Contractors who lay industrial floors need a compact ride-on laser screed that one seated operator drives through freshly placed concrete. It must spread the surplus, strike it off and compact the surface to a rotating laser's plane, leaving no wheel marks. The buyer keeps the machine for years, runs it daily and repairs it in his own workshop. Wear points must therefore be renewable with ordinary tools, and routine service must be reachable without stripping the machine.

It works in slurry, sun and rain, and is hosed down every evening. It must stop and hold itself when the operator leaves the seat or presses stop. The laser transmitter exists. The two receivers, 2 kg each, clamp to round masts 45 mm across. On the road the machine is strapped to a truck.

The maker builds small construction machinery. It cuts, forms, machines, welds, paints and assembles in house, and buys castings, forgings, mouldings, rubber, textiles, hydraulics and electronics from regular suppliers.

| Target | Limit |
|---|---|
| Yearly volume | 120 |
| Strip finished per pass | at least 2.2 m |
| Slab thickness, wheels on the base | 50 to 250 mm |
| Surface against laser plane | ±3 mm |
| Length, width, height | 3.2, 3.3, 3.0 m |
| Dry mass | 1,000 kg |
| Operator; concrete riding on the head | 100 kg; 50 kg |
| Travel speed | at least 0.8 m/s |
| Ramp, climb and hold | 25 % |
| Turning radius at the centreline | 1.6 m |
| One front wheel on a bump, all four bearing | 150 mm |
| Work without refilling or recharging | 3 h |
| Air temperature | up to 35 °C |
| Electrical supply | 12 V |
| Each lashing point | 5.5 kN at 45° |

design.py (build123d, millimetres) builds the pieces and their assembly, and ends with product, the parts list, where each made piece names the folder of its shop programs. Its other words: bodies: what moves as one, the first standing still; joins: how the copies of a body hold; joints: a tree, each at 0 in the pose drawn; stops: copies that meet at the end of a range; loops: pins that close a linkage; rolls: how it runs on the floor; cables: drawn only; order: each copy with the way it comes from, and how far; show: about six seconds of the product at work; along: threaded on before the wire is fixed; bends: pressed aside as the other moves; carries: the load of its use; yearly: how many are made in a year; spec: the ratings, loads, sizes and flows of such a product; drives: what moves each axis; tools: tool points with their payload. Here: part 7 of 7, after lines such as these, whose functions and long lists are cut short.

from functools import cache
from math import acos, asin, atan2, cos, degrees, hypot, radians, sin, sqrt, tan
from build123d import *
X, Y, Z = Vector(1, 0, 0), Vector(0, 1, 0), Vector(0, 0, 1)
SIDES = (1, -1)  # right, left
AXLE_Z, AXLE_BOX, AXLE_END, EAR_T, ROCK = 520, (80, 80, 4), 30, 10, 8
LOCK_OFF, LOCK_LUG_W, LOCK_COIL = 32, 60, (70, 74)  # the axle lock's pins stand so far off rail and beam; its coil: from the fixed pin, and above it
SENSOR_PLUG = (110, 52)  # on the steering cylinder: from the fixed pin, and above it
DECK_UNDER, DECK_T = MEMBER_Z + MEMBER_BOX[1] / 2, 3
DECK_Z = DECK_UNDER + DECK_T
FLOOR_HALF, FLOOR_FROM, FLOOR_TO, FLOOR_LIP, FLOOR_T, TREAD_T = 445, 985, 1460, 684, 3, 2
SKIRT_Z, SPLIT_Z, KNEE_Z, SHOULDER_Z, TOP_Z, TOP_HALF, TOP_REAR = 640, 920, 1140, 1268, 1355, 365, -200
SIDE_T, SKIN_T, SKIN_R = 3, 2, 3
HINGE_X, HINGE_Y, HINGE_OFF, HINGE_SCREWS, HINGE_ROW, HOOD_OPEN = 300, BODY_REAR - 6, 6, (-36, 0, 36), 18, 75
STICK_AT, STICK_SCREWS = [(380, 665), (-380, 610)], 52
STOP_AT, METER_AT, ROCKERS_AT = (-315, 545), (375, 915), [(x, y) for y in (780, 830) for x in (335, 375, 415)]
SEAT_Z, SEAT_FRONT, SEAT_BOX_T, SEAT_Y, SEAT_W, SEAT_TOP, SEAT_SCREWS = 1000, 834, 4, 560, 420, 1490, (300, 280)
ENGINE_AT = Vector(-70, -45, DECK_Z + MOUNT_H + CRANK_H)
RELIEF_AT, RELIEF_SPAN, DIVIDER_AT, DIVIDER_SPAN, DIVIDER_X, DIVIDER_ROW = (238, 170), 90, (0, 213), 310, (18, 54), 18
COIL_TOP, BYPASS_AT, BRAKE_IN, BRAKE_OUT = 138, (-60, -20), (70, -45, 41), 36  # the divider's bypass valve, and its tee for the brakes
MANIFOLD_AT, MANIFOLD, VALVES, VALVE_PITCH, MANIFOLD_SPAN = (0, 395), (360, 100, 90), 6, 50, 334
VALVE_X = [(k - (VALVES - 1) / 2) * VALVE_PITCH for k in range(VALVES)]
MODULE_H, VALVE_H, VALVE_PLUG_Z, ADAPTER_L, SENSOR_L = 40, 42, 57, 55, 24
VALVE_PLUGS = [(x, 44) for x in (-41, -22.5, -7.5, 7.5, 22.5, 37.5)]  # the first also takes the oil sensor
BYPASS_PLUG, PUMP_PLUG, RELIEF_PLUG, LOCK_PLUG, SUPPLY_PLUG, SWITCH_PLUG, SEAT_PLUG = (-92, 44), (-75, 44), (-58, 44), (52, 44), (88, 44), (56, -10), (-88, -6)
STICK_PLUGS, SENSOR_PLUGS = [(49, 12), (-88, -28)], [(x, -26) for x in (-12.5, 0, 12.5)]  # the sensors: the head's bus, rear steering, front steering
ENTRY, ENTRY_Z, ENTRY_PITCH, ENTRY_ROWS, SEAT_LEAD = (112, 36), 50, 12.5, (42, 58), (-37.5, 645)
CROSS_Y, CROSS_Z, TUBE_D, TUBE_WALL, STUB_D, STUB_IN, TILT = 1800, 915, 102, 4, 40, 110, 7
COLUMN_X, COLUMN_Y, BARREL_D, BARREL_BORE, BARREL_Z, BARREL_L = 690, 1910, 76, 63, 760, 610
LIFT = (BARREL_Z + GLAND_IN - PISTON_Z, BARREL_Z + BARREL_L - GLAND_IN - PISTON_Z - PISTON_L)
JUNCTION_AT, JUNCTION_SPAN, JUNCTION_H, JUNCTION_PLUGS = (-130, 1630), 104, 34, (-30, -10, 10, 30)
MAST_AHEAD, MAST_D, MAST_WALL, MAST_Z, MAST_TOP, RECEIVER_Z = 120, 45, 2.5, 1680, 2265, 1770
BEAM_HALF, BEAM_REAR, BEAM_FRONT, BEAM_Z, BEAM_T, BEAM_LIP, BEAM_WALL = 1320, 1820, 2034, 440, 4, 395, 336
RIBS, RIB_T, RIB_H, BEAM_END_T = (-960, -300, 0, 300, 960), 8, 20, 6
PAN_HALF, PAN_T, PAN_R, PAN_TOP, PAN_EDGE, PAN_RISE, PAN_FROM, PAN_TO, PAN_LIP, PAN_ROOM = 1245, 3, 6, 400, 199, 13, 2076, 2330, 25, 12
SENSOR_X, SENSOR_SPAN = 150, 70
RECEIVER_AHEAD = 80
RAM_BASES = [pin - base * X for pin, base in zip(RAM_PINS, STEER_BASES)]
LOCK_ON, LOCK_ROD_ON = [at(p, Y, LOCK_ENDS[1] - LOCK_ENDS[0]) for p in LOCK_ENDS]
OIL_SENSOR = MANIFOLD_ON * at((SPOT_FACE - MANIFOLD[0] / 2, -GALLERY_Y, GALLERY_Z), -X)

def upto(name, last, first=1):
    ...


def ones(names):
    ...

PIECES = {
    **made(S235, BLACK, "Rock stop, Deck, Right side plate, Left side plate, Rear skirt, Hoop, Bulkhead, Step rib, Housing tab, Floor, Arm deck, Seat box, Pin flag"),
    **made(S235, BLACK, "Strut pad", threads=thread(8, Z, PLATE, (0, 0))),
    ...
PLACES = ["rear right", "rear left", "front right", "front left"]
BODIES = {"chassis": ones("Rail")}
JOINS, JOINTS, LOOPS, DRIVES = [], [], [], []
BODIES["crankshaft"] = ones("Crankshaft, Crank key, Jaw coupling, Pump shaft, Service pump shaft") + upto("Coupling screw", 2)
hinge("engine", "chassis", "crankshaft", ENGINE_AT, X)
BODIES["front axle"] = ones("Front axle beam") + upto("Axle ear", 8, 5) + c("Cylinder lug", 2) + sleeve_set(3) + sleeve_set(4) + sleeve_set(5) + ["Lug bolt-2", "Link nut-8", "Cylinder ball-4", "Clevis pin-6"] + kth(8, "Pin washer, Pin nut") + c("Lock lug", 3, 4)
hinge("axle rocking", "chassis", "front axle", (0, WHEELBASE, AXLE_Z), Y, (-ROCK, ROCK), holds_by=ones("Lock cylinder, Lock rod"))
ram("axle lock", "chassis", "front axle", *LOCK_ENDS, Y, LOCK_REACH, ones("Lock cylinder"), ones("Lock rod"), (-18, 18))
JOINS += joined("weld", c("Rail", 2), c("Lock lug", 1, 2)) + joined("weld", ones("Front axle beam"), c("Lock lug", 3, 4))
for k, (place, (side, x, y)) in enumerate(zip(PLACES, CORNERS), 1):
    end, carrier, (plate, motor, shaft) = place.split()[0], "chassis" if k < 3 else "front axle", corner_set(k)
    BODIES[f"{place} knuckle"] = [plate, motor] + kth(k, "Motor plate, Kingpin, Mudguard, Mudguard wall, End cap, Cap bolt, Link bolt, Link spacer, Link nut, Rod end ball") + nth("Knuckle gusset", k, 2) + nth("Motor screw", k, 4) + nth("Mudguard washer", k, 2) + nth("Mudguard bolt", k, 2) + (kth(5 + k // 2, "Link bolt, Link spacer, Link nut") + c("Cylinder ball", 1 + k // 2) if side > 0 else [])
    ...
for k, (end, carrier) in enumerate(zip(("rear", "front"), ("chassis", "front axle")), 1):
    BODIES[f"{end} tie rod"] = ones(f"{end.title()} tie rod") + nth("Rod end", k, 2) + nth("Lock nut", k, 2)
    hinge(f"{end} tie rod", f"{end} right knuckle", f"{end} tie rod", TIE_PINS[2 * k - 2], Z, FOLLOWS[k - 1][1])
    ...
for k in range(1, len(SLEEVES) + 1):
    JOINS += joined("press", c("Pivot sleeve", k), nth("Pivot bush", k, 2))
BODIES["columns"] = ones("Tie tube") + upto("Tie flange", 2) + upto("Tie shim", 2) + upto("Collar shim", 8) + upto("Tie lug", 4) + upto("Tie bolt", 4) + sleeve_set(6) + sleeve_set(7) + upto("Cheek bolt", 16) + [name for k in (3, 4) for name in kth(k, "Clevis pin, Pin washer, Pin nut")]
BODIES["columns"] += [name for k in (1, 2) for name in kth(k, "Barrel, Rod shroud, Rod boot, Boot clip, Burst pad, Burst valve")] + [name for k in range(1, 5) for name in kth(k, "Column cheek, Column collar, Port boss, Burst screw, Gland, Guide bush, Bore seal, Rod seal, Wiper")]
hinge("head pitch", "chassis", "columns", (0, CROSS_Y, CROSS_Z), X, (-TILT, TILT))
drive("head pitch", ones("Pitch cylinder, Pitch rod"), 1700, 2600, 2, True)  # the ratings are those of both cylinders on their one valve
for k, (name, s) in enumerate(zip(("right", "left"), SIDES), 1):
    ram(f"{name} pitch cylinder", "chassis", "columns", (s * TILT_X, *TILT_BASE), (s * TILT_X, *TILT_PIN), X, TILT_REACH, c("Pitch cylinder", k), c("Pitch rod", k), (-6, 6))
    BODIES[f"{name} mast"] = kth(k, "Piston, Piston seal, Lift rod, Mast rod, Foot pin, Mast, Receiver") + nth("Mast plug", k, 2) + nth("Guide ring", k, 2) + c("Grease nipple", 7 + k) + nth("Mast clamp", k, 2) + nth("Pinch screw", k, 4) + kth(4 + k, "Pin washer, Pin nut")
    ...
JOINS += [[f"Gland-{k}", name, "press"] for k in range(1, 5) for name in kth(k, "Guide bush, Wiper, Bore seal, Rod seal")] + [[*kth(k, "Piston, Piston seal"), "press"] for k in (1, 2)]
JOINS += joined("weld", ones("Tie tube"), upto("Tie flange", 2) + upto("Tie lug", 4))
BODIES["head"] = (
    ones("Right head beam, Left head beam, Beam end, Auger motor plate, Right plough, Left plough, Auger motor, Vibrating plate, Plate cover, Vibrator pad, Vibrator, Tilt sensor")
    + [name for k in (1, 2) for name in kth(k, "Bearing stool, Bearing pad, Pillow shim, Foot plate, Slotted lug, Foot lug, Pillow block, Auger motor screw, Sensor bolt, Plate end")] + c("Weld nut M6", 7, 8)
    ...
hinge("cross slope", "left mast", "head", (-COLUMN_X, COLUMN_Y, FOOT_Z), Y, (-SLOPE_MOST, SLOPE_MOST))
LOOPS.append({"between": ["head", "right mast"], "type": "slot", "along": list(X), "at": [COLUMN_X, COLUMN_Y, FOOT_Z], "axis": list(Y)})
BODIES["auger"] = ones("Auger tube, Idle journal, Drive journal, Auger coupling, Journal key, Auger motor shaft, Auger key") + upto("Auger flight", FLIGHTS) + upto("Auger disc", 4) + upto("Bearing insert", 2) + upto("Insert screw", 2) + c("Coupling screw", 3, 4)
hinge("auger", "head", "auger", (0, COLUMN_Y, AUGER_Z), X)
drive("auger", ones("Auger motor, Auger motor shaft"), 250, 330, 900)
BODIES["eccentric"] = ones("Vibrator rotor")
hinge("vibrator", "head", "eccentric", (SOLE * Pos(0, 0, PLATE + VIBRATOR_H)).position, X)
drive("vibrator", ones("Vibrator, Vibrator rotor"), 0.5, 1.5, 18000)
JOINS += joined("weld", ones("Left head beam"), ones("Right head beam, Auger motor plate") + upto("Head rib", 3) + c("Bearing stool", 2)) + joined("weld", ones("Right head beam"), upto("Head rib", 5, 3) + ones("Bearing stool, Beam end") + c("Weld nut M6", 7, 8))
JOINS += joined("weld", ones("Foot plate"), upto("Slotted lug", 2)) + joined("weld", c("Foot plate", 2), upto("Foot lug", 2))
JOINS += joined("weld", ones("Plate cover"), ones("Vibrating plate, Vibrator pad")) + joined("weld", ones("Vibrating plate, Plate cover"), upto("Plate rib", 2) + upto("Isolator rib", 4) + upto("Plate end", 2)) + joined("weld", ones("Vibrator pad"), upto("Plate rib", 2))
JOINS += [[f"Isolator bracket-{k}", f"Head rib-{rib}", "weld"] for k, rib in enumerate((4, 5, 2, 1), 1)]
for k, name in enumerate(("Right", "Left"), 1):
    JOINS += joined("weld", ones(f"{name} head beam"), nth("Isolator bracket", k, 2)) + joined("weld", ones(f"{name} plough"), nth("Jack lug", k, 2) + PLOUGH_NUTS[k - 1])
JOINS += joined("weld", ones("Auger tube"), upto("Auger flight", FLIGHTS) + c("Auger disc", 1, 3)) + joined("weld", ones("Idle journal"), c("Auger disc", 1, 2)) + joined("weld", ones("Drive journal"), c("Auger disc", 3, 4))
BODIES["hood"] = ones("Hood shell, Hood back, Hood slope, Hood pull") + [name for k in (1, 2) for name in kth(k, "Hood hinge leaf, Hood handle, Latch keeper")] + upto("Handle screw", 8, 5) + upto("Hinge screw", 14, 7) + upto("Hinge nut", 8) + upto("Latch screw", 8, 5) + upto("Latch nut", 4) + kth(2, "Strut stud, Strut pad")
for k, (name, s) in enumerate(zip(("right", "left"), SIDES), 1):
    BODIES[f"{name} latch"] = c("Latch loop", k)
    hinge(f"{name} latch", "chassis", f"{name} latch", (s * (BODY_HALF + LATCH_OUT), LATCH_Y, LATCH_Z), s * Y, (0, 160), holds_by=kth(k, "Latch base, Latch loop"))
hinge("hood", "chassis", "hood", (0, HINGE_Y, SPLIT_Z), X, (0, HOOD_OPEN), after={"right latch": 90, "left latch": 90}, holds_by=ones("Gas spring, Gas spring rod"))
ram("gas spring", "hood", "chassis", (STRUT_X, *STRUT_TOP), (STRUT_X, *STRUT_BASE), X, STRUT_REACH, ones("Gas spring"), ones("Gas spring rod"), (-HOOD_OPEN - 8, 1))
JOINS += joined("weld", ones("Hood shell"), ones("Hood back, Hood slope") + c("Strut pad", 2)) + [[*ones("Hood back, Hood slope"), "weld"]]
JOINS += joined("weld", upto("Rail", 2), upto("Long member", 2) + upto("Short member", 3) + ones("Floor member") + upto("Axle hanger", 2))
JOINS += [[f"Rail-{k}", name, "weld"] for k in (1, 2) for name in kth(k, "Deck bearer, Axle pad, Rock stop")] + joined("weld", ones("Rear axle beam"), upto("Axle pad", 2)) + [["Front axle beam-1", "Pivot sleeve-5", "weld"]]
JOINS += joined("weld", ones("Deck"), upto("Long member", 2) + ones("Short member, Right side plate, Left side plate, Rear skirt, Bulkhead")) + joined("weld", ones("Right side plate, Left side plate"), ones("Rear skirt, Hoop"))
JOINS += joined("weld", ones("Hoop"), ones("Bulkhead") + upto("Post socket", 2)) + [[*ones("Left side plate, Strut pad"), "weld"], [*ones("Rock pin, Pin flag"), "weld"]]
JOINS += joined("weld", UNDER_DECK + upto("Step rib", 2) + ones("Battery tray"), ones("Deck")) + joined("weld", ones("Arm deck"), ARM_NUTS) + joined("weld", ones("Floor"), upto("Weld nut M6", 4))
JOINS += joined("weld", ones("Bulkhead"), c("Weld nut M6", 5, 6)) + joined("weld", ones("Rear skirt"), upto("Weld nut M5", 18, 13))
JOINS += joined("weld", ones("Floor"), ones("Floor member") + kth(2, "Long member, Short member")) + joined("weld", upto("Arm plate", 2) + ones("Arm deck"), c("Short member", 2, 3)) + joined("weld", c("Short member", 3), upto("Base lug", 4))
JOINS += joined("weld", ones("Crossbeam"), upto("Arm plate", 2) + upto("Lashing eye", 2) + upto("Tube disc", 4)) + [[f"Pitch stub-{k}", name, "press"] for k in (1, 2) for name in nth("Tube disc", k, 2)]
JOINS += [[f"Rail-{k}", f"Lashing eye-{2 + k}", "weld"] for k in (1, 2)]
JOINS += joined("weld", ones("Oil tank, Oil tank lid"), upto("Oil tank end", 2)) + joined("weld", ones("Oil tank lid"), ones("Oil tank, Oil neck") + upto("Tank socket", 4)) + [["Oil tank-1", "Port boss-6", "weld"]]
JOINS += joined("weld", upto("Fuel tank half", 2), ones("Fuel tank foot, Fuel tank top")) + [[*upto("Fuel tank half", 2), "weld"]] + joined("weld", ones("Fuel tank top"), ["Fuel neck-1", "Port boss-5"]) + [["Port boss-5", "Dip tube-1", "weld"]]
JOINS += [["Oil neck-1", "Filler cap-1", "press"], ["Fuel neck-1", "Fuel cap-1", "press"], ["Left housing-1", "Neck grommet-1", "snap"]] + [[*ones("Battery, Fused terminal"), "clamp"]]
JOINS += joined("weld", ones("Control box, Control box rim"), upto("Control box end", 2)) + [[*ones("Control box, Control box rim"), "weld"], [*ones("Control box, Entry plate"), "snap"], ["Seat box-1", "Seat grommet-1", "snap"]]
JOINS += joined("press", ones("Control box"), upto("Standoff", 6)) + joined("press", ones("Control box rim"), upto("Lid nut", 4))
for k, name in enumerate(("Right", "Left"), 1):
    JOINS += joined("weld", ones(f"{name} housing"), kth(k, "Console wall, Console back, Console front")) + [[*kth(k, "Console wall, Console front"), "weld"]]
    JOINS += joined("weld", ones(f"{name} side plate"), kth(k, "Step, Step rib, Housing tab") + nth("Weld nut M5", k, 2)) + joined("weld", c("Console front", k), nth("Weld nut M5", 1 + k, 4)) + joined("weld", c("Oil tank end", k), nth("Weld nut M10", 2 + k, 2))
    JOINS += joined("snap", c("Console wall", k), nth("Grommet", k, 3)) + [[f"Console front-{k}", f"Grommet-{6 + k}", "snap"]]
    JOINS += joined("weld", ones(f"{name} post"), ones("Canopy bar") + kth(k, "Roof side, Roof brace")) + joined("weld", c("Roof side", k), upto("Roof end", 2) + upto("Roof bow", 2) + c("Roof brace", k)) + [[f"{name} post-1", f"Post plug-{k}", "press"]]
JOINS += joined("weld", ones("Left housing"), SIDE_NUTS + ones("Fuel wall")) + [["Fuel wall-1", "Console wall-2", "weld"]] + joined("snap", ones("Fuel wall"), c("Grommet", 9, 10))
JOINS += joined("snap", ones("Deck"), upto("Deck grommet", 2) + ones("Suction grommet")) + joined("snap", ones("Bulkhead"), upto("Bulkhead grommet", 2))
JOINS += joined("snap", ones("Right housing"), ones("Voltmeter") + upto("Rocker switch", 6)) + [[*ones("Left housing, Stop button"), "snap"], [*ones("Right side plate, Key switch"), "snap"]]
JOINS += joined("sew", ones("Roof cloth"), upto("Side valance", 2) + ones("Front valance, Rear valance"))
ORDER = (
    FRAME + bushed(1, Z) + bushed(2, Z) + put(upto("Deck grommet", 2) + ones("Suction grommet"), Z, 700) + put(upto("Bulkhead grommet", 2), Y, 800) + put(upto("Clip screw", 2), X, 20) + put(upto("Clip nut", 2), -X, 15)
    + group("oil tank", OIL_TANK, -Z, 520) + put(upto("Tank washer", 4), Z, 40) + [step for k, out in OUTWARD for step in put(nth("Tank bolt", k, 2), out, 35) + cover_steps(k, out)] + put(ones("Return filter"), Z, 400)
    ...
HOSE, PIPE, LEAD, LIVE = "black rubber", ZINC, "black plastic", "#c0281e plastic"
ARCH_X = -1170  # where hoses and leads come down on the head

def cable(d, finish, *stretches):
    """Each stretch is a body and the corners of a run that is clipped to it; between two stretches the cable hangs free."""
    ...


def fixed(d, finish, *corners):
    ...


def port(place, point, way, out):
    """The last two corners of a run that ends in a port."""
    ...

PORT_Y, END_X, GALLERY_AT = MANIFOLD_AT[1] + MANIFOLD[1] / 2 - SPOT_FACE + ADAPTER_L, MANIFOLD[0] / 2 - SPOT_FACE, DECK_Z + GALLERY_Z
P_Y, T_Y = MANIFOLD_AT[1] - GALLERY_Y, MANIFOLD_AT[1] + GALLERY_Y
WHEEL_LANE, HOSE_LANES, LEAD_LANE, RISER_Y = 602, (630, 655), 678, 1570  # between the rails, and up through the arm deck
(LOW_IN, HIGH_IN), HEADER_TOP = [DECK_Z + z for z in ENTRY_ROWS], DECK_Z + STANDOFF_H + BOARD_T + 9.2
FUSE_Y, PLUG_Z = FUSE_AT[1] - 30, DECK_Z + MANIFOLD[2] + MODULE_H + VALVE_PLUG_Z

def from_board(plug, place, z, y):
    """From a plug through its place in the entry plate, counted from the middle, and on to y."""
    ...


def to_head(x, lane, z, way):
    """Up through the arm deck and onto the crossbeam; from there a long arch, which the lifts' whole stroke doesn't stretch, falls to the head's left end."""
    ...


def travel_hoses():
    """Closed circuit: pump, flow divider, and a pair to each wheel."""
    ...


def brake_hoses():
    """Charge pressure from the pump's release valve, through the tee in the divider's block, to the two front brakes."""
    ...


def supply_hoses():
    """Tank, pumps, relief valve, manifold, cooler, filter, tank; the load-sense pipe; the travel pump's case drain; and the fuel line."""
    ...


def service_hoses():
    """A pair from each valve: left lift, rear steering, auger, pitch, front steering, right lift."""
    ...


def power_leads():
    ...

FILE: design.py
def signal_leads():
    (right_x, right_y), (left_x, left_y) = STICK_AT
    under, tag, valve_y = TOP_Z - SKIN_T - 70, TOP_Z - 17.1, MANIFOLD_AT[1]
    bypass, sensor = Vector(DIVIDER_AT) + Vector(BYPASS_AT), [port(Pos(p), (SENSOR_PLUG[0], 0, SENSOR_PLUG[1]), Z, 12) for p in RAM_BASES]
    left, feed, tilt, right = [Vector(JUNCTION_AT[0] + x, JUNCTION_AT[1], DECK_UNDER + FLOOR_T + JUNCTION_H) for x in JUNCTION_PLUGS]
    way, level, oil = BEAM_FRONT + 2, BEAM_Z + RIB_H + 4, (OIL_SENSOR * Pos(0, 0, SENSOR_L)).position
    rise, fall = to_head(tilt.X, 0, 980, way)
    runs = [
        fixed(6, LEAD, *from_board(STICK_PLUGS[0], 2, HIGH_IN, 648), (25, 648, 935), (150, 594, 935), (240, 594, 900), (303, 594, 900), (303, 594, 1150), (right_x, right_y, 1230), (right_x, right_y, under)),
        fixed(8, LEAD, *from_board(SWITCH_PLUG, 3, HIGH_IN, 638), (37.5, 638, 920), (150, 582, 920), (240, 582, 900), (315, 582, 900), (315, 582, 1020), (315, 780, 1200), (ROCKERS_AT[0][0] - 4, ROCKERS_AT[0][1], 1270), (ROCKERS_AT[0][0] - 4, ROCKERS_AT[0][1], tag)),
        fixed(6, LEAD, *from_board(STICK_PLUGS[1], -4, HIGH_IN, 636), (-130, 632, 846), (-240, 632, 842), (-312, 632, 840), (-312, 632, 1150), (left_x, left_y, 1230), (left_x, left_y, under)),
        fixed(5, LEAD, *from_board(SEAT_PLUG, -3, HIGH_IN, SEAT_LEAD[1]), (*SEAT_LEAD, SEAT_Z + 28)),
        fixed(5, LEAD, *from_board(BYPASS_PLUG, -2, HIGH_IN, 632), (-25, 632, 977), (172, 475, 977), (172, 235, 977), (120, bypass.Y, 1005), (bypass.X, bypass.Y, 1005), (bypass.X, bypass.Y, DECK_Z + COIL_TOP)),
        fixed(6, LEAD, *from_board(PUMP_PLUG, -1, HIGH_IN, 645), (-12.5, 645, 977), (185, 480, 977), (185, 200, 977), (135, 110, ENGINE_AT.Z + 92), (135, 40, ENGINE_AT.Z + 92)),
        fixed(5, LEAD, *from_board(RELIEF_PLUG, 0, HIGH_IN, 650), (0, 650, 966), (197, 485, 966), (205, 250, 966), (*RELIEF_AT, 966), (*RELIEF_AT, DECK_Z + COIL_TOP)),
        cable(5, LEAD, ("chassis", *from_board(LOCK_PLUG, 1, HIGH_IN, 590), (-48, 590, LEAD_LANE), (-48, 1400, LEAD_LANE), (-100, 1400, 710), (-255, 1400, 710), (-255, 1370, 725)), ("axle lock case", *port(LOCK_ON, (*LOCK_COIL, 0), Y, 5))),
        fixed(5, LEAD, (VALVE_X[0], valve_y - 80, PLUG_Z), (VALVE_X[0], valve_y - 105, PLUG_Z), (-228, valve_y - 105, 880), (-228, oil.Y, oil.Z), oil),
        fixed(6, LEAD, *from_board(SENSOR_PLUGS[0], -1, LOW_IN, 620), (-12.5, 620, LEAD_LANE), (-12.5, 1420, LEAD_LANE), (-70, 1420, LEAD_LANE), (-70, RISER_Y, LEAD_LANE), (-70, RISER_Y, 840), feed + 45 * Z, feed),
        cable(6, LEAD, ("chassis", tilt, (tilt.X, tilt.Y, 980), *rise[2:]), ("head", fall[0], (ARCH_X + 30, way, level), (SENSOR_X, way, level), (SENSOR_X, 1980, BEAM_Z + 18), (SENSOR_X, COLUMN_Y + 25, BEAM_Z + 18))),
        cable(6, LEAD, ("chassis", *from_board(SENSOR_PLUGS[1], 0, LOW_IN, 605), (0, 605, LEAD_LANE), (0, 280, LEAD_LANE), (0, 280, 600)), ("rear steering cylinder case", *sensor[0])),
        cable(6, LEAD, ("chassis", *from_board(SENSOR_PLUGS[2], 1, LOW_IN, 620), (12.5, 620, LEAD_LANE), (12.5, 1400, LEAD_LANE), (12.5, 1400, 565), (60, 1400, 565)), ("front steering cylinder case", *sensor[1])),
    ]
    chain = [Vector(*p, tag) for p in ROCKERS_AT[:3] + ROCKERS_AT[:2:-1]]
    for a, b in zip(chain, chain[1:]):
        aside = 2.5 * (b - a).normalized()
        runs.append(fixed(3, LEAD, a + aside, a + aside - 20 * Z, b - aside - 20 * Z, b - aside))
    for x, plug, place in zip(VALVE_X, VALVE_PLUGS, (-4, -3, -2, 2, 3, 4)):
        runs.append(fixed(5, LEAD, *from_board(plug, place, LOW_IN, 600), (x, 530, PLUG_Z), (x, valve_y + 80, PLUG_Z)))
        runs.append(fixed(5, LEAD, (x, valve_y + 50, PLUG_Z), (x, valve_y - 50, PLUG_Z)))
    for name, s, start in zip(("right", "left"), SIDES, (right, left)):
        plug, y, z = Vector(s * COLUMN_X, COLUMN_Y + MAST_AHEAD + RECEIVER_AHEAD + 10, RECEIVER_Z - 16), CROSS_Y + TUBE_D / 2 + 4, CROSS_Z
        beam = start, (start.X, start.Y, 855), (start.X + s * 40, y, 855), (start.X + s * 100, y, z), (s * 390, y, z), (s * 420, y + 22, z), (s * 480, y + 22, z), (s * 492, y + 42, z - 34)
        runs.append(cable(6, LEAD, ("chassis", *beam), (f"{name} mast", plug - 80 * Z, plug)))
    return runs


# Rails. 12 V from the 45 Ah battery and the engine's 26 A charging coil:
#   starter, 12 V 120 A: battery to starter and back from the crankcase, 25 mm2;
#   main, 12 V behind the 60 A fuse on the plus post, 16 mm2 out and back to the fuse box: key switch (30 A: ignition, start, charge), voltmeter, and the stop relay;
#   drives, 12 V 20 A fuse, 2 x 2.5 mm2, behind the stop relay, which the stop button in the left console drops with the ignition: the controller board;
#   coils, 12 V behind the board's own cut-off relay, which closes only while the seat is taken and something is asked to move, and opens at any fault of an output;
#   vibrator, 12 V 13.5 A on a 20 A fuse, 2 x 4 mm2, and cooler fan, 12 V 5 A: relays behind the stop relay, switched by the board;
#   driving bus (CAN), 12 V 0.5 A behind a resettable fuse, ended on the board: joysticks and both steering cylinders' position sensors;
#   head's bus (CAN), 12 V 0.7 A behind a fuse of its own, ended on the board and in the junction box: laser receivers and tilt sensor. The machine drives and lifts without it;
#   logic, 5 V 0.2 A from the board's regulator.
# The board's short-circuit-proof high-side switches drive both 1.5 A coils of the six valves (lift right and left, pitch, steering front and rear, auger),
# the travel pump's two coils (wheel motors) and its brake release, the flow divider's bypass, the axle lock and the relief valve's unloader.
# Every coil's other end is at earth, so a lead that touches the frame moves nothing. Shunts in the returns measure the proportional coils' current.
# The load-sense pipe holds the gear pump 15 bar over the highest load. The oil sensor starts the fan at 45 C and stops the auger at 80 C.
# Without current the travel pump centres, the front brakes close, the axle locks, the relief opens, and every valve shuts and holds its load.
# The six rocker switches (traction among them) and the seat's switch are on the board's inputs.
# Each lead from the fuse box or the board carries its own return. Plugs, hose unions and clips are not drawn
CABLES = travel_hoses() + brake_hoses() + supply_hoses() + service_hoses() + power_leads() + signal_leads()

product = {
    "name": "Ride-on laser concrete screed",
    "yearly": 120,
    "pieces": PIECES,
    "bodies": BODIES,
    "joins": JOINS,
    "joints": JOINTS,
    "loops": LOOPS,
    "stops": [
        {"joint": "axle rocking", "at": -ROCK, "between": ["Front axle beam-1", "Rock stop-1"]},
        {"joint": "axle rocking", "at": ROCK, "between": ["Front axle beam-1", "Rock stop-2"]},
        {"joint": "hood", "at": 0, "between": ["Hood shell-1", "Right side plate-1"]},
        {"joint": "hood", "at": HOOD_OPEN, "between": ["Gas spring-1", "Gas spring rod-1"]},
        *[{"joint": f"{name} lift", "at": end, "between": [f"Piston-{k}", f"Gland-{2 * k - (end > 0)}"]} for k, name in enumerate(("right", "left"), 1) for end in LIFT],
    ],
    "bends": [[f"Rod boot-{k}", lug] for k, name in enumerate(("Slotted lug", "Foot lug"), 1) for lug in upto(name, 2)],
    "drives": DRIVES,
    "tools": [{"on": "Vibrating plate-1", "at": [0, PAN_TO, PAN_EDGE], "payload_kg": 50}],
    "rolls": {"along": [0, 1, 0], "wheels": [[f"{place} wheel", f"Tyre-{k}"] for k, place in enumerate(PLACES, 1)]},
    "cables": CABLES,
    "order": ORDER,
    "carries": [{"on": ["Seat-1"], "newtons": 1000}],
    "show": [
        {"move": {"roll": 500, "front steering": 20, "rear steering": -24, "engine": 900}, "seconds": 1.2},
        {"move": {"roll": 900, "front steering": 0, "rear steering": 0, "right lift": 60, "left lift": 60, "engine": 1800}, "seconds": 1},
        {"move": {"right lift": -150, "left lift": -150, "head pitch": 2, "auger": 360, "vibrator": 1080, "engine": 3600}, "seconds": 1.2},
        {"move": {"roll": 0, "right lift": -160, "left lift": -140, "head pitch": 0, "auger": 1800, "vibrator": 5400, "engine": 7200}, "seconds": 2.2, "steady": True},
        {"move": {"right lift": 0, "left lift": 0}, "seconds": 0.8},
    ],
    "spec": {
        "grams": 982000,
        "volts": 12,
        "loads": [
            *[{"in": name, "bar": 160} for name in ones("Barrel, Manifold")],
            *[{"on": f"Lashing eye-{k}", "newtons": 5500, "way": [0, y, -0.7]} for k, y in ((1, 0.7), (3, -0.7))],  # a strap at 45 degrees, under 0.8 g on the road
        ],
        "flows": [{"of": "oil", "bar": 10, "in": [END_X - 8, T_Y, GALLERY_AT], "out": [8 - END_X, T_Y, GALLERY_AT], "bore": 16}],  # the return gallery
    },
}
